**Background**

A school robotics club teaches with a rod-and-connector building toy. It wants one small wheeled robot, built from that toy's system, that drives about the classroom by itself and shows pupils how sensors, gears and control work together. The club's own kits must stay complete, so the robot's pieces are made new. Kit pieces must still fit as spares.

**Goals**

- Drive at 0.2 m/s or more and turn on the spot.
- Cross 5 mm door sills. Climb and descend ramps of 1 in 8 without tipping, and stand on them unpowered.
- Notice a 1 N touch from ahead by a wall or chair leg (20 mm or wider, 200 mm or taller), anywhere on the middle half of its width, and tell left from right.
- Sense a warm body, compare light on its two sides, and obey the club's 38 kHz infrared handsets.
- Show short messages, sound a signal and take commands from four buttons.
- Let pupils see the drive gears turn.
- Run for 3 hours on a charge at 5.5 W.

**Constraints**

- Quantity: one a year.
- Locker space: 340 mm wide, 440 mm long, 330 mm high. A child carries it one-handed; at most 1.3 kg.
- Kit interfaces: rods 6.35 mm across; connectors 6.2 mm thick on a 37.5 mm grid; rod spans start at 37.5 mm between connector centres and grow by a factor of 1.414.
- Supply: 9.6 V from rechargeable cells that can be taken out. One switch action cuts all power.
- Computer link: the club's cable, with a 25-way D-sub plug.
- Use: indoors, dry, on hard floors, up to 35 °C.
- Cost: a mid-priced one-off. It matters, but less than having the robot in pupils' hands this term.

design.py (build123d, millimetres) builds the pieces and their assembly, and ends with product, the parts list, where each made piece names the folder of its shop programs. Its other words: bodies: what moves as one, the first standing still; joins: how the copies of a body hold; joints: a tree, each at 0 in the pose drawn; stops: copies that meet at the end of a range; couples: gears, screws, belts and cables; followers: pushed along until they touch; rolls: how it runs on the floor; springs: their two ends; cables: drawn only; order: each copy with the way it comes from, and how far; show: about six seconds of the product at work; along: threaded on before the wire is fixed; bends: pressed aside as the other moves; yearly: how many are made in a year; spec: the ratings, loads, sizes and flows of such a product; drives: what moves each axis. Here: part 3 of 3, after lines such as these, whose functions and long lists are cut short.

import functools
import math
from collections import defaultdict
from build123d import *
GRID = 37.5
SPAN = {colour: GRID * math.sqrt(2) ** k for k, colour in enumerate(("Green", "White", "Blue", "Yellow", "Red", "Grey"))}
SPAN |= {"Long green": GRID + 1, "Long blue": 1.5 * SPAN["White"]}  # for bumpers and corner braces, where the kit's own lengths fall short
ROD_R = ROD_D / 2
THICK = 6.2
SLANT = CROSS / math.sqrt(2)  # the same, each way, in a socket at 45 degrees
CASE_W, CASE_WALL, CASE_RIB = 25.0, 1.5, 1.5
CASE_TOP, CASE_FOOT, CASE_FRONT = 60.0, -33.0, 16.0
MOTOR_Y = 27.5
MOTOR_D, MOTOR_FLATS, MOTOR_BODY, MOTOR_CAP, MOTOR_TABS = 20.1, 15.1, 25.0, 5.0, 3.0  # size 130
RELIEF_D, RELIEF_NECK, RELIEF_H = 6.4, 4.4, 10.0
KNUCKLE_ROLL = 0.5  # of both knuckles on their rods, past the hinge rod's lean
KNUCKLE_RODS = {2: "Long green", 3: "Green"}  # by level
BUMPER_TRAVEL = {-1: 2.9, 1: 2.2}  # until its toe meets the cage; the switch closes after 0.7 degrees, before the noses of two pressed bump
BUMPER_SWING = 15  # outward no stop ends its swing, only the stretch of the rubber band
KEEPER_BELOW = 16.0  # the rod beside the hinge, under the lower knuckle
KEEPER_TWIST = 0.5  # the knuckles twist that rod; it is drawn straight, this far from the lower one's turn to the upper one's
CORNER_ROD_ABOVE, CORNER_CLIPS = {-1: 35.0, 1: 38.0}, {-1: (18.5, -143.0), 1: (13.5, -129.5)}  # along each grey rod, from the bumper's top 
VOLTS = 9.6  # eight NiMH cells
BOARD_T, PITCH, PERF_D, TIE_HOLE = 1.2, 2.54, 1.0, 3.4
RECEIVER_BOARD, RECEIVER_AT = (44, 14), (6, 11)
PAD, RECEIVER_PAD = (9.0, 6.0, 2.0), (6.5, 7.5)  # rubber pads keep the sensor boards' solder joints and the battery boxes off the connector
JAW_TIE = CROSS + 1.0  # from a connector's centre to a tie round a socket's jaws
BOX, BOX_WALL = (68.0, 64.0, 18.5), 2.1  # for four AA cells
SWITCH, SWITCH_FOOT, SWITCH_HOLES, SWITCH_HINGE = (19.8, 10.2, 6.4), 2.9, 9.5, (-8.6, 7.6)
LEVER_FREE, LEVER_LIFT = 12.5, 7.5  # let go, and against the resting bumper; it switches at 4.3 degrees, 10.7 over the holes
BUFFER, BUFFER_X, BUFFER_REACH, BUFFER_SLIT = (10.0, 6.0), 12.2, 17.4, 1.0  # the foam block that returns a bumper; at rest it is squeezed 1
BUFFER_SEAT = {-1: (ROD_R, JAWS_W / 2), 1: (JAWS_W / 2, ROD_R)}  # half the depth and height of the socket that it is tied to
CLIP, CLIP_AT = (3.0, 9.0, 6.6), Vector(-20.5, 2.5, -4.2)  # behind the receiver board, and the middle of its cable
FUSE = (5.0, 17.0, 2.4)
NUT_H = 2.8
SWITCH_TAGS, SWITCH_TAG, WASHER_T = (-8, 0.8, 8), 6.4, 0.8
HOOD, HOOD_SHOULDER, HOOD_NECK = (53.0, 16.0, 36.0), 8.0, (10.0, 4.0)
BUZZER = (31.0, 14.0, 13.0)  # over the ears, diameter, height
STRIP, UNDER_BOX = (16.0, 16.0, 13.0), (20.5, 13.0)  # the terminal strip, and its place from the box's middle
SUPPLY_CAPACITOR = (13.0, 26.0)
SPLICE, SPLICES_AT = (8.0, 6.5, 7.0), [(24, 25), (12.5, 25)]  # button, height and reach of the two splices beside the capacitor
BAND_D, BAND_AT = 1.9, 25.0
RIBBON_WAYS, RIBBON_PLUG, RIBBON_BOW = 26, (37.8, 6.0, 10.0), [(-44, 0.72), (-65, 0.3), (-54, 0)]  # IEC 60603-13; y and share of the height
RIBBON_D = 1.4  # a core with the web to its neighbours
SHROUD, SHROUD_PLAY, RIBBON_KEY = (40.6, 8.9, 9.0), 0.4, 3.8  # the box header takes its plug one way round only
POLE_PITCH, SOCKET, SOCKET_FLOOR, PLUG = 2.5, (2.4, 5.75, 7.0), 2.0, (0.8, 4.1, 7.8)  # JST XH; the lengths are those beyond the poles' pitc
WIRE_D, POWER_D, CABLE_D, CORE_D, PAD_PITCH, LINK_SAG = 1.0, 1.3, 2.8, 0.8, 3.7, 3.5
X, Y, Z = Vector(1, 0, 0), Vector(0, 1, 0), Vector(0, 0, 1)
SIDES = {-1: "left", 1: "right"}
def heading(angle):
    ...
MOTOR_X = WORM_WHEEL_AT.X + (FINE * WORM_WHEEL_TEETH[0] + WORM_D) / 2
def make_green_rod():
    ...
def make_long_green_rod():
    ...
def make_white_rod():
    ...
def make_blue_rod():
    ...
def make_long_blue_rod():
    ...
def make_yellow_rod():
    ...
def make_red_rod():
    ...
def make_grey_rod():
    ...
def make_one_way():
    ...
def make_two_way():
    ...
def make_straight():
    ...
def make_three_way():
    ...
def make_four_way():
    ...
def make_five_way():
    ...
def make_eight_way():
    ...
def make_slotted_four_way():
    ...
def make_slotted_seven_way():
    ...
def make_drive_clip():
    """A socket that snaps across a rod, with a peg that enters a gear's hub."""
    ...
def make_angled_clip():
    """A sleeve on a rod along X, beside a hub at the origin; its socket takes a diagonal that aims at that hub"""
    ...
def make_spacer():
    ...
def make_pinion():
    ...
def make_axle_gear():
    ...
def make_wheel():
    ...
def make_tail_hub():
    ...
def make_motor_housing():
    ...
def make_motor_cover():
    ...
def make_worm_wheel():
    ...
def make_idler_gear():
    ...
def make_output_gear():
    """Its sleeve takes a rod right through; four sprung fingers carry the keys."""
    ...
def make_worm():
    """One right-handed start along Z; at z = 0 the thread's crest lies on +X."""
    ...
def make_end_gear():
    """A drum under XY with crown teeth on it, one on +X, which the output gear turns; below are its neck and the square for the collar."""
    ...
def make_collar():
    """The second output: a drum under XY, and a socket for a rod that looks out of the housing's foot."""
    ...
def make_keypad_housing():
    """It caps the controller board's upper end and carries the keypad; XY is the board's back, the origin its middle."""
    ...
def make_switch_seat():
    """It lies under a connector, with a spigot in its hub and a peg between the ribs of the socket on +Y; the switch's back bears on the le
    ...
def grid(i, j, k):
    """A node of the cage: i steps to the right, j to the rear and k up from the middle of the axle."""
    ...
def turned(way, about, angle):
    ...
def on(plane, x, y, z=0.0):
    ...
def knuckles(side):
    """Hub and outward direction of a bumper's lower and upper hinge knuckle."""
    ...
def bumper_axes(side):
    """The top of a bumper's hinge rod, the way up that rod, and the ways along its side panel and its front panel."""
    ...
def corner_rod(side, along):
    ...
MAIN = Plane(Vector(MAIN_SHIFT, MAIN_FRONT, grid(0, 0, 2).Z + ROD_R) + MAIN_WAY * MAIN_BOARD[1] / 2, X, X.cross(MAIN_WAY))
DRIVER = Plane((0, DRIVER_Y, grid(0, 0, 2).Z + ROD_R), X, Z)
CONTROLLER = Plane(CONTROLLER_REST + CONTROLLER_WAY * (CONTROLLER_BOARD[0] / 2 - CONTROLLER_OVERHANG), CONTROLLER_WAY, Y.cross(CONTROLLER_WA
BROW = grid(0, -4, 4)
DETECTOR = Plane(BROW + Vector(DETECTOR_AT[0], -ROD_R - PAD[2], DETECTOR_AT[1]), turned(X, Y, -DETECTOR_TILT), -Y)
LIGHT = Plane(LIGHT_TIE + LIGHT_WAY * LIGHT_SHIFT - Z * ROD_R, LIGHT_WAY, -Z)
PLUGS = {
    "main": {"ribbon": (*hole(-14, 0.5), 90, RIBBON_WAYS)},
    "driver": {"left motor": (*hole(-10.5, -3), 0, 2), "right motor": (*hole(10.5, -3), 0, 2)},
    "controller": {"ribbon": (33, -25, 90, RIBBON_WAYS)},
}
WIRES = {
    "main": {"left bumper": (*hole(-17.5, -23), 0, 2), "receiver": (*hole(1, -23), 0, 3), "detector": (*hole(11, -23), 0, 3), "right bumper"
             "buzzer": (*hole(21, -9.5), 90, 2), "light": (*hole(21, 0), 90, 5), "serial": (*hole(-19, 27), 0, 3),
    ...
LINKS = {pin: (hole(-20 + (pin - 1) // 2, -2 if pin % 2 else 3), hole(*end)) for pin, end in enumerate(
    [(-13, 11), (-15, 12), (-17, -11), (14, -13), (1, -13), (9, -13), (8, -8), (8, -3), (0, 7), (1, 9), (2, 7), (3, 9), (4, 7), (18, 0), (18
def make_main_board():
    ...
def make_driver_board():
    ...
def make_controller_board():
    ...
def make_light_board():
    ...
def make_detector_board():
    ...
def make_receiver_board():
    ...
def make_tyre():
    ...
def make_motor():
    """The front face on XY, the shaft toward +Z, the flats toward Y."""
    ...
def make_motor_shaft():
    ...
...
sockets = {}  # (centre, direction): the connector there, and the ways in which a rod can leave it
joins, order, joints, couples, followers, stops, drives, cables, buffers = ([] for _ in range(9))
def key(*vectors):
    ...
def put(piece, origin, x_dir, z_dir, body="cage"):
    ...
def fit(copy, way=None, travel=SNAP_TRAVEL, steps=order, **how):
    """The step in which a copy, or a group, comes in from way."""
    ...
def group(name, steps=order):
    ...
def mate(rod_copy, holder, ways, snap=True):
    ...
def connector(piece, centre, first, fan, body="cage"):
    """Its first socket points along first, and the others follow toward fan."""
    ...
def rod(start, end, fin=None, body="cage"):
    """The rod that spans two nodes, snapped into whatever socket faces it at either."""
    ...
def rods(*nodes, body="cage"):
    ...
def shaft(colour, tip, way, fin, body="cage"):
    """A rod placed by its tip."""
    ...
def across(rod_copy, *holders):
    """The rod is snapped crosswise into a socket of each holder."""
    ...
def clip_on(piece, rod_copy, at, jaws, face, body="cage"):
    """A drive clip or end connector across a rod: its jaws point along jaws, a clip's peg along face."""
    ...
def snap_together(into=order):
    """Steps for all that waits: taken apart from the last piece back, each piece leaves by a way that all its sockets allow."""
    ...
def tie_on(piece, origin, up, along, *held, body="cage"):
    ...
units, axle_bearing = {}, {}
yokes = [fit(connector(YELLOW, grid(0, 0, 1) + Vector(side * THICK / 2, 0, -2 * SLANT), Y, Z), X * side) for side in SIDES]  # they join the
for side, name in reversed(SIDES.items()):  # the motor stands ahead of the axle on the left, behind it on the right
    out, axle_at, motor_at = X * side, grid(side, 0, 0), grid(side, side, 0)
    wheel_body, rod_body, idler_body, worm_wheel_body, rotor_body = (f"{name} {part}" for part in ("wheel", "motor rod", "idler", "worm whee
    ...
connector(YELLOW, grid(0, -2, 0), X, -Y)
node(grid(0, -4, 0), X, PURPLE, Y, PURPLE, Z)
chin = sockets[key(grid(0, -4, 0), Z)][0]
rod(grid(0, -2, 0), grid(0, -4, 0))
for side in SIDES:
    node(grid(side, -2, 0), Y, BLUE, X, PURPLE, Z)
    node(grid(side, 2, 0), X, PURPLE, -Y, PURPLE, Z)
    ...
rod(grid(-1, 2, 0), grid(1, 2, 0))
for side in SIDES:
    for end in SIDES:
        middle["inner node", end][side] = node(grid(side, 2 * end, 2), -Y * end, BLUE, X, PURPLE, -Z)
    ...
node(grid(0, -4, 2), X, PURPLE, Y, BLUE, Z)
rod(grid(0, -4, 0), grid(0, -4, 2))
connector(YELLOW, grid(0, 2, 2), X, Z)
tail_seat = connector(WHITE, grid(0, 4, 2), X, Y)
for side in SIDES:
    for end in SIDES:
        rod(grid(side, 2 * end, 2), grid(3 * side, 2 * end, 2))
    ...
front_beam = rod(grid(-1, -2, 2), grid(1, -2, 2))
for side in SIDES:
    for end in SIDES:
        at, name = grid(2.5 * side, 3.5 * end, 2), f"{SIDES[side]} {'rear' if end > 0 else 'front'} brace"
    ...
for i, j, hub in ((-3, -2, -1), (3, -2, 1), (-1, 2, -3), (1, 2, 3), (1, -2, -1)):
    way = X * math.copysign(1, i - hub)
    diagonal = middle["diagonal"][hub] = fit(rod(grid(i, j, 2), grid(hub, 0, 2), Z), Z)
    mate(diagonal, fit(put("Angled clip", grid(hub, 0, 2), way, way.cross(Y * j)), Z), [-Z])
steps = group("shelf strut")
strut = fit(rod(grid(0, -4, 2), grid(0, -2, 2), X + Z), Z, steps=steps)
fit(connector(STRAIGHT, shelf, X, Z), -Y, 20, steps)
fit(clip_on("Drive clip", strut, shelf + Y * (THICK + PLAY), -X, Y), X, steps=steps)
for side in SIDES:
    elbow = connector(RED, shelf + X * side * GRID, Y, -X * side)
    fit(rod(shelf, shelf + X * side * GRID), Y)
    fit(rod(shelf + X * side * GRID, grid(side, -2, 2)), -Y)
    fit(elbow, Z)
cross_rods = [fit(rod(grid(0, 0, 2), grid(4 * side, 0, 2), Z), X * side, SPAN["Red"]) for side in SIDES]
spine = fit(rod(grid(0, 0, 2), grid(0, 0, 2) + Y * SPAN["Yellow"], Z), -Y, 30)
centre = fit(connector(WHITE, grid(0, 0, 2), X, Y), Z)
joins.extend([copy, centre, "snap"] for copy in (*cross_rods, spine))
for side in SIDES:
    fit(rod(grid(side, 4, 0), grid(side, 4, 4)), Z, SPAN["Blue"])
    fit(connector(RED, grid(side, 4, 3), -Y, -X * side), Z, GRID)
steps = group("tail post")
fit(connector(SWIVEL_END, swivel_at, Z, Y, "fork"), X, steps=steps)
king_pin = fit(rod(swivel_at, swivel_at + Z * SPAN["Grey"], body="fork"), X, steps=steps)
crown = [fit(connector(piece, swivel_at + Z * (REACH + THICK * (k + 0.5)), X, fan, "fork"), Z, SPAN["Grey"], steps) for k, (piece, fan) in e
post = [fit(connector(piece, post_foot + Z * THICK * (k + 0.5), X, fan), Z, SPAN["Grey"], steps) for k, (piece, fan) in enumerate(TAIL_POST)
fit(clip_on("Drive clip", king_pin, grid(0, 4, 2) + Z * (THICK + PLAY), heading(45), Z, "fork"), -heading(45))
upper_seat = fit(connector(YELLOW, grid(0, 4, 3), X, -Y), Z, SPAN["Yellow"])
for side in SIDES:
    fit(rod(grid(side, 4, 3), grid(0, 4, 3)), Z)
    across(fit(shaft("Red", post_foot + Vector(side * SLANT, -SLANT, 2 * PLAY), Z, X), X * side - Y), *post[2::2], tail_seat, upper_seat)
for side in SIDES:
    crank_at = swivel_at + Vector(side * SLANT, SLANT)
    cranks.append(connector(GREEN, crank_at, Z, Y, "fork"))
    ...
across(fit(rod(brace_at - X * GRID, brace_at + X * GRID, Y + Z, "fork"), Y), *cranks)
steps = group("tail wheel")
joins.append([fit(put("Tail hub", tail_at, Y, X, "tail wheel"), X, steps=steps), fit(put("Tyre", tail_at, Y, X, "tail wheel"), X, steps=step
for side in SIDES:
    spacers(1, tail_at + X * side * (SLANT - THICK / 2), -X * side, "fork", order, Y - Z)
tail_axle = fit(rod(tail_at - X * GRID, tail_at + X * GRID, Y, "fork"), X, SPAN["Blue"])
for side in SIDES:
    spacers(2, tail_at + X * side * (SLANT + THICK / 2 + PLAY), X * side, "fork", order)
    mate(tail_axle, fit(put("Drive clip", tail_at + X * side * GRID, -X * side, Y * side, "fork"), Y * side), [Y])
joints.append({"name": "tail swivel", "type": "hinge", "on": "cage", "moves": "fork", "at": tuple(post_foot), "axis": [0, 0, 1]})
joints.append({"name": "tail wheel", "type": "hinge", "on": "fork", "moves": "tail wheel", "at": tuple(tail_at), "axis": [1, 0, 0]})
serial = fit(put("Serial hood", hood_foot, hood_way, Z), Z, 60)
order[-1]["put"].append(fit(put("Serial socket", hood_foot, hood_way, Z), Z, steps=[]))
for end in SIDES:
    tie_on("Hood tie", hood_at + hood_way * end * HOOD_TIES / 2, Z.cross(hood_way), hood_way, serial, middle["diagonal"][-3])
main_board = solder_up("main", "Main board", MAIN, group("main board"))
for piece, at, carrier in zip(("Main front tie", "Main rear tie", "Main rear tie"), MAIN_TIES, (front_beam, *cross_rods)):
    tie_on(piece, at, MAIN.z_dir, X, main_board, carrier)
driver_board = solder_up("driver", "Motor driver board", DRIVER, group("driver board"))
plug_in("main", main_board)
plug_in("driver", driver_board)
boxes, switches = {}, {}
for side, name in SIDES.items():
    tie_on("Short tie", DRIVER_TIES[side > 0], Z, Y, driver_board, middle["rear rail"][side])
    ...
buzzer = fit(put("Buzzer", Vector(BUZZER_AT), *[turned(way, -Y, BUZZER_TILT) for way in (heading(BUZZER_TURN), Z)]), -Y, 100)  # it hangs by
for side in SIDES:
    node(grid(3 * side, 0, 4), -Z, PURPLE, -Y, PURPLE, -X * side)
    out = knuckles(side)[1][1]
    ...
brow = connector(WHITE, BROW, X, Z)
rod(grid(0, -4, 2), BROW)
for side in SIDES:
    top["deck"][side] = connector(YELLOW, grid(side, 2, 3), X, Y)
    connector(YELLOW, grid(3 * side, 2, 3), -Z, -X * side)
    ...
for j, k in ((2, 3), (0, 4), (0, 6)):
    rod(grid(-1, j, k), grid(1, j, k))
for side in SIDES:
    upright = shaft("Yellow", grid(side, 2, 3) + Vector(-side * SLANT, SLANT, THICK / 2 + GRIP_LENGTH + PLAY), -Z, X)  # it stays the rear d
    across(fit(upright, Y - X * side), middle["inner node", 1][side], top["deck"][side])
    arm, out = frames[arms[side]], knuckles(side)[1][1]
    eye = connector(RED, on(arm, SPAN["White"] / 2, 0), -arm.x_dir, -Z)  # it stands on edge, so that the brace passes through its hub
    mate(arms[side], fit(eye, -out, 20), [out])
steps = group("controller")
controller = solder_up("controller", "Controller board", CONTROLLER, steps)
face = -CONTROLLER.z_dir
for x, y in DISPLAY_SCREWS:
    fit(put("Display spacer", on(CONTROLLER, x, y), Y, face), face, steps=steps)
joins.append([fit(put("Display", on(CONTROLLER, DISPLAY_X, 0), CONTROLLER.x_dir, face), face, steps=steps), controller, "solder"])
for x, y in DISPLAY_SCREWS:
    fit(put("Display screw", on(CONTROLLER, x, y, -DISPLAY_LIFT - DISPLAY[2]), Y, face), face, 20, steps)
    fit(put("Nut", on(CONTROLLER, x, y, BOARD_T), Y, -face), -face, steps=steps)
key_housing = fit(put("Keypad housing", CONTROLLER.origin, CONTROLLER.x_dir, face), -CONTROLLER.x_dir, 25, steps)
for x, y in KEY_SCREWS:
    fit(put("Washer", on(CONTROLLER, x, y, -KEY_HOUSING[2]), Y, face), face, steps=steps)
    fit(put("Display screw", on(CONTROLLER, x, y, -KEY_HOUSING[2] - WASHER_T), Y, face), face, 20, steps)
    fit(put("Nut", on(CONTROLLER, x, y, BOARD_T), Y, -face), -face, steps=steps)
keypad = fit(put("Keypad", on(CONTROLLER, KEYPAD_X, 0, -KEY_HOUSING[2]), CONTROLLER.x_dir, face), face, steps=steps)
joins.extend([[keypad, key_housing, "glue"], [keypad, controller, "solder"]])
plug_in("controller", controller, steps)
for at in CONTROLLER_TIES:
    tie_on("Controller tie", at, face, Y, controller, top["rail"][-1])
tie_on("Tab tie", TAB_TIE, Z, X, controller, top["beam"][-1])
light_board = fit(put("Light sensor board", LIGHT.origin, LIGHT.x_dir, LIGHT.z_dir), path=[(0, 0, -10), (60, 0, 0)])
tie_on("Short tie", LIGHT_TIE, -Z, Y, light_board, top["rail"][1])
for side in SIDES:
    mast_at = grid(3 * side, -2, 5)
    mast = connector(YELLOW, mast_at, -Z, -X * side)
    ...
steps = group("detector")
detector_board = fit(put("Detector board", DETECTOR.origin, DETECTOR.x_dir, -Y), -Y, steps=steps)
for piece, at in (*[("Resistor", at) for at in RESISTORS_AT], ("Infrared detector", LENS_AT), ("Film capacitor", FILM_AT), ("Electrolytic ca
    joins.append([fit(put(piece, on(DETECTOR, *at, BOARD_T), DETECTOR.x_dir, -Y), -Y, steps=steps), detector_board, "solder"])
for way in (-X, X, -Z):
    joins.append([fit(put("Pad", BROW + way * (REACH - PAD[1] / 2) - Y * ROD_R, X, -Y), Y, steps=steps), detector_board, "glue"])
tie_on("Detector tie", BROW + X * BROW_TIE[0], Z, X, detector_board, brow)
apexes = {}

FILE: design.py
for side, name in SIDES.items():
    body, lever_body, feeler = f"{name} bumper", f"{name} lever", f"{name} corner rod"
    head, up, flank, front = bumper_axes(side)
    drop, half = -up * SPAN["Yellow"], SPAN["White"]
    bend = head + flank * SPAN["Long blue"]
    nose = bend + front * SPAN["Blue"]

    # Both knuckles roll on their green rods until their hubs line up; a second rod across them keeps them so.
    stubs = [fit(rod(grid(3 * side, -2, level), hub), way) for level, (hub, way) in zip(KNUCKLE_RODS, knuckles(side))]
    steps = group(body)
    hinge_rod = fit(rod(head + drop, head, flank, body), up, steps=steps)
    hinges = []
    for piece, stub, (hub, way), end in zip((RED, TWO_WAY), stubs, knuckles(side), SIDES):
        knuckle = connector(piece, hub, -way, turned(way.cross(up) * side, way, side * KNUCKLE_ROLL))
        hinges.append(mate(stub, fit(knuckle, up * end, SPAN["White"], steps), [-way]))
    jaws = turned(flank, up, 135 * side)
    fit(clip_on("Drive clip", hinge_rod, knuckles(side)[0][0] - up * (THICK + 0.6), jaws, -up, body), -jaws, steps=steps)  # close under the knuckle
    low, high = (on(frames[copy], SLANT, SLANT) for copy in hinges)
    way = (high - low).normalized()
    keeper = shaft("Yellow", low - way * KEEPER_BELOW, way, (frames[hinges[0]].x_dir * (1 - KEEPER_TWIST) + frames[hinges[1]].x_dir * KEEPER_TWIST).cross(way))
    across(fit(keeper, low + high - frames[hinges[0]].origin - frames[hinges[1]].origin, steps=steps), *hinges)
    for piece, at, first in ((YELLOW, head, -up), (RED, head + drop, up)):
        normal = up.cross(flank) * side
        mate(hinge_rod, fit(connector(piece, at, first, flank, body), normal, steps=steps), [normal])
    bends = [connector(GREEN, at, -flank, front, body) for at in (bend, bend + drop)]
    toe = [connector(RED, at, -front, fan, body) for at, fan in ((nose, -up), (nose + drop, up))][1]
    nose_rod = rods(head, bend, nose, nose + drop, bend + drop, head + drop, body=body)[2]
    for edge, way in ((head, flank), (nose, -front)):
        apex = edge + drop / 2 + way * half
        apexes[side] = connector(RED, apex, -up - way, up - way, body)
        rods(edge, apex, edge + drop, body=body)
    snap_together(steps)

    # The grey rod is the rubber band's post. The band pulls its top sideways with 0.5 N, which cocks it in both hubs: 0.2 N of friction against 0.05 N of weight.
    rear = turned(front, up, -90 * side)
    grey_rod = fit(shaft("Grey", corner_rod(side, CORNER_ROD_ABOVE[side]), -up, flank, feeler), up, SPAN["Grey"], steps)
    ends = [fit(clip_on(END, grey_rod, corner_rod(side, along), -front, up, feeler), front, steps=steps) for along in CORNER_CLIPS[side]]
    striker = fit(put("Striker", apex + rear * THICK / 2, up, rear, body), rear, steps=steps)
    joins.append([striker, apexes[side], "press"])

    # The rubber band keeps the bumper lying on a foam block; 0.3 N on its nose, or 0.7 N on its grey rod, squeezes the foam and works the switch.
    buffer = fit(put(f"{name.title()} foam buffer", grid(0, -4, 2) + Vector(side * BUFFER_X, -BUFFER_SEAT[side][0]), X, -Y), -Y)
    tie_on(f"{name.title()} buffer tie", grid(0, -4, 2) + X * side * JAW_TIE, Z, X, buffer, sockets[key(grid(0, -4, 2), X * side)][0])
    buffers.append([buffer, nose_rod])
    fit(f"@{body}", knuckles(side)[0][1] + knuckles(side)[1][1], GRID)
    slack = [THICK - CORNER_CLIPS[side][0], -SPAN["Yellow"] - THICK - CORNER_CLIPS[side][1]]

    lever = bodies[lever_body][0]
    joints.append({"name": body, "type": "hinge", "on": "cage", "moves": body, "at": tuple(knuckles(side)[0][0]), "axis": tuple(-up * side),
                   "range": [-BUMPER_SWING, BUMPER_TRAVEL[side]], "holds_by": "load"})  # an obstacle moves it; foam and rubber band bring it back
    joints.append({"name": lever_body, "type": "hinge", "on": "cage", "moves": lever_body, "at": tuple(on(switches[side], *SWITCH_HINGE)), "axis": tuple(-switches[side].z_dir),
                   "range": [LEVER_LIFT - LEVER_FREE, LEVER_LIFT]})
    joints.append({"name": feeler, "type": "slide", "on": body, "moves": feeler, "at": tuple(bend), "axis": tuple(up), "range": slack, "holds_by": [grey_rod, bends[0]]})
    stops.extend({"joint": feeler, "at": at, "between": [end, hub]} for at, end, hub in zip(slack, ends, bends))
    followers.append({"joint": lever_body, "between": [lever, striker], "toward": -1})
    buffers.append([striker, lever])
    stops.append({"joint": body, "at": BUMPER_TRAVEL[side], "between": [toe, chin]})

# The receiver looks ahead from the top cross beam; on a bumper its can would meet a flat wall first
seat = Plane(grid(1, 0, 4), Z, Y)
RECEIVER = Plane(on(seat, *RECEIVER_AT, -ROD_R - PAD[2]), seat.x_dir, -seat.z_dir)
steps, face = group("receiver"), RECEIVER.z_dir
receiver_board = fit(put("Receiver board", RECEIVER.origin, seat.x_dir, face), face, steps=steps)
joins.append([fit(put("Infrared receiver", on(RECEIVER, 0, 0, BOARD_T), seat.x_dir, face), face, steps=steps), receiver_board, "solder"])
joins.append([fit(put("Cable clip", on(RECEIVER, CLIP_AT.X, CLIP_AT.Y), seat.x_dir, -face), -face, steps=steps), receiver_board, "glue"])
for at in ((0, JAW_TIE), RECEIVER_PAD):
    joins.append([fit(put("Pad", on(seat, *at, -ROD_R), seat.x_dir, face), -face, steps=steps), receiver_board, "glue"])
fit("@receiver", face, 20)
tie_on("Receiver tie", on(seat, 0, JAW_TIE), face, seat.y_dir, receiver_board, sockets[key(grid(1, 0, 4), X)][0])
band = fit(put("Rubber band", BROW, X, Z), in_place="wound")


# ======== Wiring: an end lists the points by which a lead leaves its terminal, each with its way ========
PAIR, THREE_CORES, SHEATH = ["red", "black"], ["brown", "white", "green"], "#b4b5aa"
BOARD_PLANES = {"main": MAIN, "driver": DRIVER, "controller": CONTROLLER, "light": LIGHT, "detector": DETECTOR, "receiver": RECEIVER}


def plug_ends(name, plug):
    plane, (x, y, turn, poles) = BOARD_PLANES[name], PLUGS[name][plug]
    middle, along = on(plane, x, y, BOARD_T + SOCKET_FLOOR + PLUG[2]), turned(plane.x_dir, plane.z_dir, turn)
    return [[(middle + along * POLE_PITCH * (k - (poles - 1) / 2), plane.z_dir)] for k in range(poles)]


def pad_ends(name, cable, way=(0, 0, 1), pitch=PITCH):
    """Wires soldered into a board, on the face that way points from."""
    x, y, turn, poles = WIRES[name][cable]
    return ends_on(BOARD_PLANES[name], way, *[Vector(x, y, BOARD_T * (way[2] > 0)) + heading(turn) * pitch * (k - (poles - 1) / 2) for k in range(poles)])


def ends_on(plane, way, *points):
    return [[(on(plane, *point), on(plane, *way) - plane.origin)] for point in points]


def lead(d, colour, through, carriers):
    carriers = [*carriers, *["cage"] * len(through)]
    cables.append({"d": d, "finish": f"{colour} plastic", "through": [[body, tuple(at), tuple(way.normalized())] for body, (at, way) in zip(carriers, through)]})


def loom(d, colours, starts, bends, ends, spread=None, twist=50, carriers=(), held=()):
    """Leads that follow the same bends, spread out round them and twisted from one bend to the next."""
    spread = spread or d * (len(colours) > 1) * 0.6
    line = [(held or starts[0])[-1][0], *map(Vector, bends), ends[0][0][0]]
    middle = list(held) + [(bend, ((bend - before).normalized() + (after - bend).normalized()).normalized()) for before, bend, after in zip(line, line[1:], line[2:])]
    for k, (colour, start, [(end, back)]) in enumerate(zip(colours, starts, ends)):
        through, aside = list(start), X + Y / 2
        for bend, way in middle:
            aside = turned((aside - way * aside.dot(way)).normalized(), way, twist)
            through.append((bend + turned(aside, way, 360 * k / len(colours)) * spread, way))
        lead(d, colour, [*through, (end, -back)], carriers)
    return middle


def grey_cable(colours, starts, bends, ends, carriers=(), held=()):
    """Its cores fan out of the sheath at both ends."""
    lead(CABLE_D, SHEATH, loom(CORE_D, colours, starts, bends, ends, carriers=carriers, held=held), carriers[1:])


# The ribbon bows forward between the controller's rear edge and the main board.
for core in range(RIBBON_WAYS):
    lower, upper = (on(BOARD_PLANES[name], PLUGS[name]["ribbon"][0] + (core - (RIBBON_WAYS - 1) / 2) * PITCH / 2, PLUGS[name]["ribbon"][1] + end * RIBBON_PLUG[1] / 2, BOARD_T + SHROUD[2] + 1.5)
                    for name, end in zip(("main", "controller"), SIDES))
    bow = [(lower.X + (upper.X - lower.X) * share, y, lower.Z + (upper.Z - lower.Z) * share) for y, share in RIBBON_BOW]
    loom(RIBBON_D, ["#aab4bd"], [[(upper, -Y - Z / 4)]], bow, [[(lower, -MAIN.y_dir)]])

# Grey cables
grey_cable(THREE_CORES, pad_ends("detector", "main", (0, -1, 1), PAD_PITCH),
           [(26, -165, 200), (42, -165, 208), (76, -156, 232), (103, -151, 253), (117, -138, 265), (105, -124, 253), (86, -116, 228), (72, -110, 194), (34, -100, 179), (15, -92, 162)],
           pad_ends("main", "detector"))
clipped = [(on(RECEIVER, *(CLIP_AT - X * end * CLIP[0] / 2)), -RECEIVER.x_dir) for end in SIDES]
grey_cable(THREE_CORES, pad_ends("receiver", "main", (0.3, 0.1, -1), PAD_PITCH),
           [(43, -5, 188), (25, -18, 184), (6, -50, 186), (-9, -84, 163)],
           pad_ends("main", "receiver"), held=clipped)
switch_bends = {-1: [(-74, -124, 146), (-70, -132, 159), (-49, -141, 158), (-29, -141, 140), (-36, -141, 113), (-62, -140, 100),
                     (-84, -128, 110), (-88, -112, 132), (-86, -108, 154), (-74, -100, 165), (-60, -92, 160)],
                1: [(72, -123, 143), (56, -114, 163), (40, -102, 170), (29, -92, 161)]}
for side, name in SIDES.items():  # to the common and the closing tag
    grey_cable(THREE_CORES[:2], ends_on(switches[side], -Y, *[(x, -SWITCH_FOOT - SWITCH_TAG, 0) for x in SWITCH_TAGS[:2]]), switch_bends[side], pad_ends("main", f"{name} bumper"))
hood_top = HOOD[2] + HOOD_NECK[1]
grey_cable(THREE_CORES, ends_on(frames[serial], Z, *[(k * CORE_D, 0, hood_top) for k in (-1, 0, 1)]),
           [on(frames[serial], 0, 0, hood_top + 4), (-82, 42, 180), (-72, 38, 189), (-64, 35, 180)], pad_ends("main", "serial"))

# Motors, from their tags out through the strain reliefs
for side, name in SIDES.items():
    tags = []
    for pole in SIDES:
        tag = on(units[side], MOTOR_X, MOTOR_Y + MOTOR_BODY + MOTOR_TABS - 1, pole * (MOTOR_D / 3 - 0.2))
        tags.append([(tag, units[side].z_dir * -pole), *[(on(units[side], MOTOR_X, CASE_TOP + rise, pole * WIRE_D / 2), Z) for rise in (-CASE_WALL, RELIEF_H)]])
    alongside = [(-63, -28, 146), (-70, -5, 151), (-58, 38, 155)] if side < 0 else [(58, 36, 148)]
    loom(WIRE_D, PAIR, tags, [*alongside, (side * 50, 76, 159), (side * 36, 96, 167)], plug_ends("driver", f"{name} motor"), twist=0)

# Supply: the strip links the two boxes through a resettable fuse, and passes plus on
box_leads = {side: ends_on(boxes[side], X, *[(BOX[0] / 2, y, BOX[2] / 2) for y in (1.5, -1.5)]) for side in SIDES}  # plus, minus
link, feed = (ends_on(frames["Terminal strip-1"], -Y, *[(pole * STRIP[0] / 4, -STRIP[1] / 2, z) for z in (2.5, 4.2)]) for pole in (1, -1))
supply = pad_ends("main", "supply")
loom(POWER_D, ["red"], box_leads[-1][:1], [(-44, 92, 153), (0, 92, 151), (42, 90, 152), (60, 85, 148), (65, 90, 141)], link[1:])
fuse_in, fuse_out = ([end] for end in ends_on(frames[fuse], Y, *[(pole * POWER_D, FUSE[1] / 2, FUSE[2] / 2) for pole in SIDES]))
loom(POWER_D, ["black"], box_leads[1][1:], [(52, 96, 153), (48, 105, 146)], fuse_in)
loom(POWER_D, ["black"], fuse_out, [(53, 103, 146), (58, 93, 148), (66, 92, 145)], link[:1])
loom(POWER_D, ["red"], box_leads[1][:1], [(62, 90, 154), (69, 85, 147)], feed[:1])
loom(POWER_D, ["red"], feed[1:], [(70, 83, 141), (64, 80, 150), (52, 62, 174), (38, 42, 182)], supply[:1])
loom(POWER_D, ["black"], box_leads[-1][1:], [(-44, 92, 157), (-10, 88, 165), (24, 62, 179), (34, 43, 183)], supply[1:])
capacitor_leads = ends_on(frames["Supply capacitor-1"], Y, *[(pole * POLE_PITCH, SUPPLY_CAPACITOR[1] / 2, SUPPLY_CAPACITOR[0] / 2) for pole in SIDES])
for k, (colour, splice) in enumerate(zip(PAIR, splices)):
    ways_in = ends_on(frames[splice], Y, *[(pole * WIRE_D, SPLICE[2], SPLICE[1] / 3) for pole in (1, -1)])
    loom(WIRE_D, [colour], capacitor_leads[k:k + 1], ([(-71, 83, 135), (-79, 79, 136)], [(-68, 84, 130), (-86, 83, 133)])[k], ways_in[:1])
    loom(WIRE_D, [colour], ways_in[1:], [((-85, 81, 134), (-93, 85, 132))[k], (-62, 96 + 2 * k, 127), (-50, 103 + 2 * k, 146), (-43, 109 + 2 * k, 159), (-33, 117 + 2 * k, 158)],
         pad_ends("driver", "capacitor")[k:k + 1])

# Loose wires
loom(POWER_D, PAIR, pad_ends("main", "motor rail"), [(8, 44, 179), (11, 74, 168), (13, 95, 160)], pad_ends("driver", "motor rail"))
buzzer_leads = ends_on(frames[buzzer], Z, *[(pole * WIRE_D, 0, BUZZER[2]) for pole in SIDES])
loom(WIRE_D, PAIR, buzzer_leads, [(55, -72, 128), (54, -66, 150), (46, -60, 168)], pad_ends("main", "buzzer"))
single_wires = {  # from the main board each takes its own way
    "light": [[(33, -50, 178), (40, -60, 198), (50, -56, 186), (40, -52, 172), (32, -46, 188), (48, -46, 206), (70, -40, 190), (92, -30, 194)],
              [(42, -42, 186), (47, -50, 214), (56, -52, 234), (62, -48, 218), (60, -50, 184), (70, -52, 172), (82, -44, 190), (94, -30, 196)],
              [(48, -38, 176), (58, -52, 160), (70, -58, 172), (76, -52, 198), (88, -46, 210), (92, -36, 196)],
              [(44, -34, 174), (58, -46, 190), (72, -52, 211), (82, -44, 206), (84, -34, 192), (95, -25, 195)],
              [(38, -30, 184), (48, -38, 212), (58, -42, 228), (68, -38, 212), (76, -26, 192), (96, -20, 192)]],
    "driver": [[(-6, 34, 184), (26, 22, 196), (46, 16, 222), (62, 22, 204), (44, 44, 186), (0, 72, 166), (-7, 95, 161)],
               [(-2, 36, 181), (40, 26, 190), (68, 14, 232), (82, 20, 214), (58, 44, 190), (4, 70, 168), (-5, 95, 162)],
               [(0, 38, 179), (52, 30, 188), (84, 18, 206), (92, 26, 186), (60, 48, 180), (6, 70, 164), (-2, 95, 160)],
               [(0, 40, 186), (22, 30, 206), (36, 24, 200), (30, 40, 190), (6, 62, 172), (1, 95, 163)],
               [(4, 42, 184), (36, 34, 208), (56, 26, 240), (70, 32, 218), (44, 52, 194), (10, 66, 172), (3, 95, 161)]]}
for name, colours in (("light", ("#b8481c", "white", "yellow", "#58b890", "black")), ("driver", ("#7a2c14", "white", "#8a8a3a", "orange", "white"))):
    for colour, start, bends, end in zip(colours, pad_ends("main", name), single_wires[name], pad_ends(name, "main")):
        loom(WIRE_D, [colour], [start], bends, [end])
mast_bends = {-1: [(-98, -58, 257), (-88, -72, 244), (-78, -77, 214), (-84, -58, 193), (-78, -16, 188), (-40, 4, 182), (0, -34, 172), (34, -72, 170), (52, -76, 202), (68, -70, 178), (92, -62, 194), (122, -57, 197)],
              1: [(114, -54, 256), (128, -32, 238), (140, -24, 212), (142, -36, 196)]}
for side, name in SIDES.items():
    lamp, probe = (frames[f"{piece}-{1 + (side > 0)}"] for piece in ("Lamp", "Light probe"))
    leads = [end for plane, back in ((lamp, THICK + 1), (probe, THICK)) for end in ends_on(plane, -Z, *[(pole * WIRE_D, 0, -back) for pole in SIDES])]
    loom(WIRE_D, ["red", "black", "white", "yellow" if side > 0 else "brown"], leads, mast_bends[side], pad_ends("light", f"{name} mast"), 3, 70)
for pin, (start, end) in LINKS.items():
    run = Vector(end) - Vector(start)
    sag = [on(MAIN, *(Vector(start) + run * share + Z.cross(run) * (pin % 3 - 1) / 20 - Z * (LINK_SAG + pin % 3 * CORE_D))) for share in (0.12, 0.5, 0.88)]
    loom(CORE_D, ["white"], ends_on(MAIN, -Z, start), sag, ends_on(MAIN, -Z, end))


def copies(piece, shape):
    return [place * shape for place in places[piece]]


if __name__ == "__main__":
    assembly = Compound(children=[
        *copies("Green rod", make_green_rod()),  # Green rod
        *copies("White rod", make_white_rod()),  # White rod
        *copies("Blue rod", make_blue_rod()),  # Blue rod
        *copies("Yellow rod", make_yellow_rod()),  # Yellow rod
        *copies("Red rod", make_red_rod()),  # Red rod
        *copies("Grey rod", make_grey_rod()),  # Grey rod
        *copies("Long green rod", make_long_green_rod()),  # Long green rod
        *copies("Long blue rod", make_long_blue_rod()),  # Long blue rod
        *copies("End connector", make_one_way()),  # End connector
        *copies("Swivel end connector", make_one_way()),  # Swivel end connector
        *copies("Two-way connector", make_two_way()),  # Two-way connector
        *copies("Straight connector", make_straight()),  # Straight connector
        *copies("Red connector", make_three_way()),  # Red connector
        *copies("Green connector", make_four_way()),  # Green connector
        *copies("Yellow connector", make_five_way()),  # Yellow connector
        *copies("White connector", make_eight_way()),  # White connector
        *copies("Orange connector", make_five_way()),  # Orange connector
        *copies("Purple slotted connector", make_slotted_four_way()),  # Purple slotted connector
        *copies("Blue slotted connector", make_slotted_seven_way()),  # Blue slotted connector
        *copies("Drive clip", make_drive_clip()),  # Drive clip
        *copies("Angled clip", make_angled_clip()),  # Angled clip
        *copies("Spacer", make_spacer()),  # Spacer
        *copies("Pinion", make_pinion()),  # Pinion
        *copies("Axle gear", make_axle_gear()),  # Axle gear
        *copies("Wheel", make_wheel()),  # Wheel
        *copies("Tail hub", make_tail_hub()),  # Tail hub
        *copies("Motor housing", make_motor_housing()),  # Motor housing
        *copies("Motor cover", make_motor_cover()),  # Motor cover
        *copies("Worm", make_worm()),  # Worm
        *copies("Worm wheel", make_worm_wheel()),  # Worm wheel
        *copies("Idler gear", make_idler_gear()),  # Idler gear
        *copies("Output gear", make_output_gear()),  # Output gear
        *copies("End gear", make_end_gear()),  # End gear
        *copies("Collar", make_collar()),  # Collar
        *copies("Keypad housing", make_keypad_housing()),  # Keypad housing
        *copies("Switch seat", make_switch_seat()),  # Switch seat
        *copies("Main board", make_main_board()),  # Main board
        *copies("Motor driver board", make_driver_board()),  # Motor driver board
        *copies("Controller board", make_controller_board()),  # Controller board
        *copies("Light sensor board", make_light_board()),  # Light sensor board
        *copies("Detector board", make_detector_board()),  # Detector board
        *copies("Receiver board", make_receiver_board()),  # Receiver board
        *copies("Tyre", make_tyre()),  # Tyre
        *copies("Motor", make_motor()),  # Motor
        *copies("Motor shaft", make_motor_shaft()),  # Motor shaft
        *copies("Gear pin", make_gear_pin()),  # Gear pin
        *copies("Strain relief", make_strain_relief()),  # Strain relief
        *copies("Housing screw", make_housing_screw()),  # Housing screw
        *copies("Switch screw", make_switch_screw()),  # Switch screw
        *copies("Display screw", make_display_screw()),  # Display screw
        *copies("Nut", make_nut()),  # Nut
        *copies("Washer", make_washer()),  # Washer
        *copies("Display spacer", make_display_spacer()),  # Display spacer
        *copies("Display", make_display()),  # Display
        *copies("Keypad", make_keypad()),  # Keypad
        *copies("Ribbon header", make_ribbon_header()),  # Ribbon header
        *copies("Ribbon plug", make_ribbon_plug()),  # Ribbon plug
        *copies("Infrared detector", make_detector()),  # Infrared detector
        *copies("Film capacitor", make_film_capacitor()),  # Film capacitor
        *copies("Electrolytic capacitor", make_electrolytic()),  # Electrolytic capacitor
        *copies("Supply capacitor", make_supply_capacitor()),  # Supply capacitor
        *copies("Splice", make_splice()),  # Splice
        *copies("Resistor", make_resistor()),  # Resistor
        *copies("Pad", make_pad()),  # Pad
        *copies("Infrared receiver", make_receiver()),  # Infrared receiver
        *copies("Lamp", make_lamp()),  # Lamp
        *copies("Light probe", make_light_probe()),  # Light probe
        *copies("Bumper switch", make_switch()),  # Bumper switch
        *copies("Switch lever", make_switch_lever()),  # Switch lever
        *copies("Striker", make_striker()),  # Striker
        *copies("Cable clip", make_cable_clip()),  # Cable clip
        *copies("Battery fuse", make_battery_fuse()),  # Battery fuse
        *copies("Buzzer", make_buzzer()),  # Buzzer
        *copies("Serial hood", make_serial_hood()),  # Serial hood
        *copies("Serial socket", make_serial_socket()),  # Serial socket
        *copies("Terminal strip", make_terminal_strip()),  # Terminal strip
        *copies("Battery box", make_battery_box()),  # Battery box
        *copies("Battery lid", make_battery_lid()),  # Battery lid
        *copies("Cell", make_cell()),  # Cell
        *copies("Short tie", make_short_tie()),  # Short tie
        *copies("Main front tie", make_main_front_tie()),  # Main front tie
        *copies("Main rear tie", make_main_rear_tie()),  # Main rear tie
        *copies("Controller tie", make_controller_tie()),  # Controller tie
        *copies("Tab tie", make_tab_tie()),  # Tab tie
        *copies("Hood tie", make_hood_tie()),  # Hood tie
        *copies("Box corner tie", make_box_corner_tie()),  # Box corner tie
        *copies("Box brace tie", make_box_brace_tie()),  # Box brace tie
        *copies("Receiver tie", make_receiver_tie()),  # Receiver tie
        *copies("Detector tie", make_detector_tie()),  # Detector tie
        *copies("Rubber band", make_rubber_band()),  # Rubber band
        *copies("2-pole socket", make_socket(2)),  # 2-pole socket
        *copies("2-pole plug", make_plug(2)),  # 2-pole plug
        *copies("Left foam buffer", make_foam_buffer(-1)),  # Left foam buffer
        *copies("Right foam buffer", make_foam_buffer(1)),  # Right foam buffer
        *copies("Left buffer tie", make_buffer_tie(-1)),  # Left buffer tie
        *copies("Right buffer tie", make_buffer_tie(1)),  # Right buffer tie
    ])


def printed(folder, colour):
    return {"folder": folder, "material": "PA12", "finish": f"{COLOURS[colour]} plastic"}


def board(folder, finish):
    return {"folder": folder, "material": "FR4", "finish": finish}


def unit_bought(name, material, finish, grams, **more):
    return {"bought": name, "material": material, "finish": finish, "grams": grams, **more}


MOTOR_NAME = "small brushed DC motor 130, 6 V, 12500 rpm, with knurled shaft and suppression capacitor"
SWITCH_NAME = "microswitch with curled lever SS-5GL13-F, 20 x 10, 0.16 N, 5 A, solder tags"
SERIAL_NAME = "D-sub 25 socket in a plastic hood"
BOX_NAME = "battery holder with lid and switch 4 x AA, 68 x 64 x 18.5, for NiMH cells 4.8 V 2 Ah"

product = {
    "name": "Construction-kit wheeled mobile robot",
    "yearly": 1,  # it is built once, by hand
    "pieces": {
        **{f"{size} rod": printed(f"{size} rod".lower().replace(" ", "_"), size.split()[-1].title()) for size in SPAN},
        **{piece: printed("slotted_" * ("slotted" in piece) + shape.replace("-", "_"), colour) for piece, (shape, colour) in CONNECTORS.items()},
        "Drive clip": printed("drive_clip", "Tan"),
        "Angled clip": printed("angled_clip", "Yellow"),
        "Spacer": printed("spacer", "Light blue"),
        "Pinion": printed("pinion", "Blue"),
        "Axle gear": printed("axle_gear", "Yellow"),
        "Wheel": printed("wheel", "Yellow"),
        "Tail hub": printed("tail_hub", "Grey"),
        "Motor housing": {"folder": "motor_housing", "material": "resin", "finish": "clear"},
        "Motor cover": {"folder": "motor_cover", "material": "resin", "finish": "clear"},
        "Worm": {"folder": "worm", "material": "acetal (POM)", "finish": f"{COLOURS['Red']} plastic"},
        "Worm wheel": printed("worm_wheel", "Yellow"),
        "Idler gear": printed("idler_gear", "Mid blue"),
        "Output gear": printed("output_gear", "Green"),
        "End gear": printed("end_gear", "Green"),
        "Collar": printed("collar", "Royal blue"),
        "Keypad housing": printed("keypad_housing", "Beige"),
        "Switch seat": printed("switch_seat", "Green"),
        "Main board": board("main_board", "#8f3f16 plastic"),
        "Motor driver board": board("driver_board", "#b08a4a plastic"),
        "Controller board": board("controller_board", "#1f9a4a plastic"),
        "Light sensor board": board("light_board", "#c07628 plastic"),
        "Detector board": board("detector_board", "#c07628 plastic"),
        "Receiver board": board("receiver_board", "#cd8a48 plastic"),
        "Tyre": unit_bought("rubber toy tyre 47 x 7 for a 38 mm pulley, block tread", "rubber NR", "black rubber", 4.5),
        "Motor": unit_bought(MOTOR_NAME, "steel", "zinc steel", 16.6),
        "Motor shaft": unit_bought(MOTOR_NAME, "steel", "steel", 0.7),
        "Gear pin": {"bought": "ISO2338 2x20"},
        "Strain relief": unit_bought("ribbed strain relief grommet for 2 mm leads", "rubber", "#6f6f62 plastic", 0.3),
        "Housing screw": {"bought": "TAPPING 2.2x9.5"},
        "Switch screw": {"bought": "ISO7045 M2x20"},
        "Display screw": {"bought": "ISO7045 M2x10"},
        "Nut": unit_bought("lock nut with nylon insert M2", "steel", "zinc steel", 0.2, threads=[{"male": False, "d": 2, "pitch": 0.4, "from": [0, 0, 0], "to": [0, 0, NUT_H]}]),
        "Washer": unit_bought("wide washer 2.2 x 6 x 0.8", "steel", "zinc steel", 0.15),
        "Display spacer": unit_bought("spacer sleeve 2.2 x 4 x 3, nylon", "PA6", "white plastic", 0.03),
        "Display": unit_bought("character LCD module 1602, 16 x 2, 80 x 36, 5 V, with pin header", "FR4", "dark grey paint", 32),
        "Keypad": unit_bought("self-adhesive membrane keypad 1 x 4, with solder pins", "PET", "#eceae2 plastic", 1.6),
        "Ribbon header": unit_bought("shrouded box header 2 x 13, 2.54 mm, with keyway", "PBT-GF30", "black plastic", 2.6),
        "Ribbon plug": unit_bought("IDC ribbon plug 2 x 13, 2.54 mm, keyed", "PBT-GF30", "black plastic", 4),
        "2-pole socket": unit_bought("JST XH board header B2B-XH-A, 3 A", "PA6", "white plastic", 0.2),
        "2-pole plug": unit_bought("JST XH keyed plug XHP-2 with crimp contacts, 3 A", "PA6", "white plastic", 0.2),
        "Infrared detector": unit_bought("passive infrared motion sensor module with Fresnel lens, 25 x 25, 5 V", "HDPE", "#e4e4e4 plastic", 5),
        "Film capacitor": unit_bought("film capacitor 470 nF 100 V, 15 mm pitch", "PBT-GF30", "#1487c4 plastic", 1.2),
        "Electrolytic capacitor": unit_bought("electrolytic capacitor 47 uF 16 V, 4.5 x 11", "aluminium", "#1c3f78 plastic", 0.4),
        "Supply capacitor": unit_bought("electrolytic capacitor 2200 uF 16 V, 13 x 26, with leads", "aluminium", "#1c9a38 plastic", 5),
        "Splice": unit_bought("gel-filled butt splice for two wires", "PC", "#e2711d plastic", 0.35),
        "Resistor": unit_bought("metal film resistor 0204, 0.25 W, axial leads", "ceramic", "#6fb3cf plastic", 0.1),
        "Pad": unit_bought("self-adhesive rubber pad 9 x 6 x 2", "rubber", "black rubber", 0.12),
        "Infrared receiver": unit_bought("infrared receiver module 38 kHz in a metal can, 5 V", "steel", "nickel", 3),
        "Lamp": unit_bought("LED 5 mm white 20 mA in a chromed push-in holder", "ABS", "chrome", 0.6),
        "Light probe": unit_bought("photoresistor light sensor 5 mm on a sleeved stalk", "PVC", "#3a3d38 plastic", 0.8),
        "Bumper switch": unit_bought(SWITCH_NAME, "PBT-GF30", "black plastic", 1.6),
        "Switch lever": unit_bought(SWITCH_NAME, "stainless steel 301", "stainless steel", 0.25),
        "Striker": unit_bought("ribbed push-in bumper of firm EVA foam for a 6.5 mm hole, head 12 x 8 x 5", "foam", "#0f5a44 rubber", 0.1),
        **{f"{name.title()} foam buffer": unit_bought(f"polyurethane foam pad 10 x 6 x {BUFFER_REACH - BUFFER_SEAT[side][0]:.1f}, 8 kPa at 25%", "foam", "#4a2d84 rubber", 0.1)
           for side, name in SIDES.items()},
        "Cable clip": unit_bought("self-adhesive cable clip for 3 mm cable", "PA6", "#e9e4d8 plastic", 0.15),
        "Battery fuse": unit_bought("resettable PTC strap fuse 1.9 A 15 V, sleeved, with leads", "PVC", "black plastic", 0.5),
        "Buzzer": unit_bought("piezo buzzer 5 V, 14 mm, with mounting ears and leads", "ABS", "black plastic", 2),
        "Serial hood": unit_bought(SERIAL_NAME, "ABS", "black plastic", 14),
        "Serial socket": unit_bought(SERIAL_NAME, "steel", "brass", 10),
        "Terminal strip": unit_bought("screw terminal strip, 2 poles, 3 A", "PA6", "white plastic", 4),
        "Battery box": unit_bought(BOX_NAME, "ABS", "black plastic", 28),
        "Battery lid": unit_bought(BOX_NAME, "ABS", "black plastic", 7),
        "Cell": {"bought": "CELL AA", "material": "steel", "finish": "#1c9a38 paint", "grams": 27},
        **{piece: unit_bought(f"cable tie 2.5 x {150 if piece == 'Detector tie' else 100}, nylon, 80 N", "PA6", "#e9e4d8 plastic", 0.3, flexible=True)
           for piece in places if piece.endswith(" tie")},
        "Rubber band": unit_bought("rubber band 160 x 1.5 x 1.5", "rubber NR", "#c9a063 plastic", 0.7),  # stretched to 174: 0.25 N a strand
    },
    "bodies": dict(bodies),  # spacers and stacked connectors can also turn freely on their rods
    "joins": joins,
    "joints": joints,
    "stops": stops,
    "couples": couples,
    "followers": followers,
    "bends": buffers,
    "drives": drives,
    "springs": [{"copy": band, "from": ["left corner rod", tuple(corner_rod(-1, BAND_AT))], "to": ["right corner rod", tuple(corner_rod(1, BAND_AT))]}],
    # Its weight lies 23.5 mm behind the axle and 69 above: 0.27 N m hold the tail down, on slopes up to 9 degrees.
    # The controller takes at least a second between rest and full speed, so that the tail stays down on the ramp.
    # A dead stop from full speed pitches it 5 degrees; the grey rods meet the floor at 12, and it falls back from 18.
    "rolls": {"along": [0, -1, 0], "wheels": [["left wheel", "Wheel-2"], ["right wheel", "Wheel-1"], ["tail wheel", "Tyre-1"]]},
    # 9.6 V, 2 A: two boxes of four NiMH cells in series through a resettable fuse, by the terminal strip to the main board's fuse; the switch on either box stops everything.
    # Motor rail, 9.6 V, 1.8 A stalled: main board, a pair of wires, driver board with its supply capacitor; one SN754410 bridge and a red and black pair for each motor.
    # The bridges drop 2.4 V, and pulse the 6 V motors at 80% at most. Each motor takes 0.2 A running and 0.7 A stalled, and has its own 0.3 A resettable fuse.
    # The controller reads the motors' current at a shunt on the main board, and stops them when a wheel jams.
    # 5 V, 0.15 A: the main board's 7805; by the ribbon to controller, display and keypad.
    # Controller inputs, by the main board and the ribbon: both bumper switches, heat detector, infrared receiver and serial socket (a grey cable each), and both light probes.
    # Outputs, by a BC817 each: the buzzer (a pair) and both lamps. Lamps and probes hang on the light sensor board, and that on five wires.
    "cables": cables,
    "order": order,
    "show": [
        {"move": {"roll": 420}, "seconds": 1.8},
        {"move": {"roll": 426, "left bumper": BUMPER_TRAVEL[-1]}, "seconds": 0.3},
        {"move": {"roll": 300, "left bumper": 0, "tail swivel": 180}, "seconds": 1.0},
        {"move": {"roll": 80}, "seconds": 1.0},
        {"move": {"roll": 200, "tail swivel": 0}, "seconds": 1.0},
        {"move": {"roll": 360}, "seconds": 0.8},
        {"move": {"roll": 365, "right bumper": BUMPER_TRAVEL[1]}, "seconds": 0.3},
        {"move": {"roll": 355, "right bumper": 0}, "seconds": 0.3},
    ],
    "spec": {"grams": 1150, "volts": VOLTS, "watts": 5.5, "run_hours": 3},
}
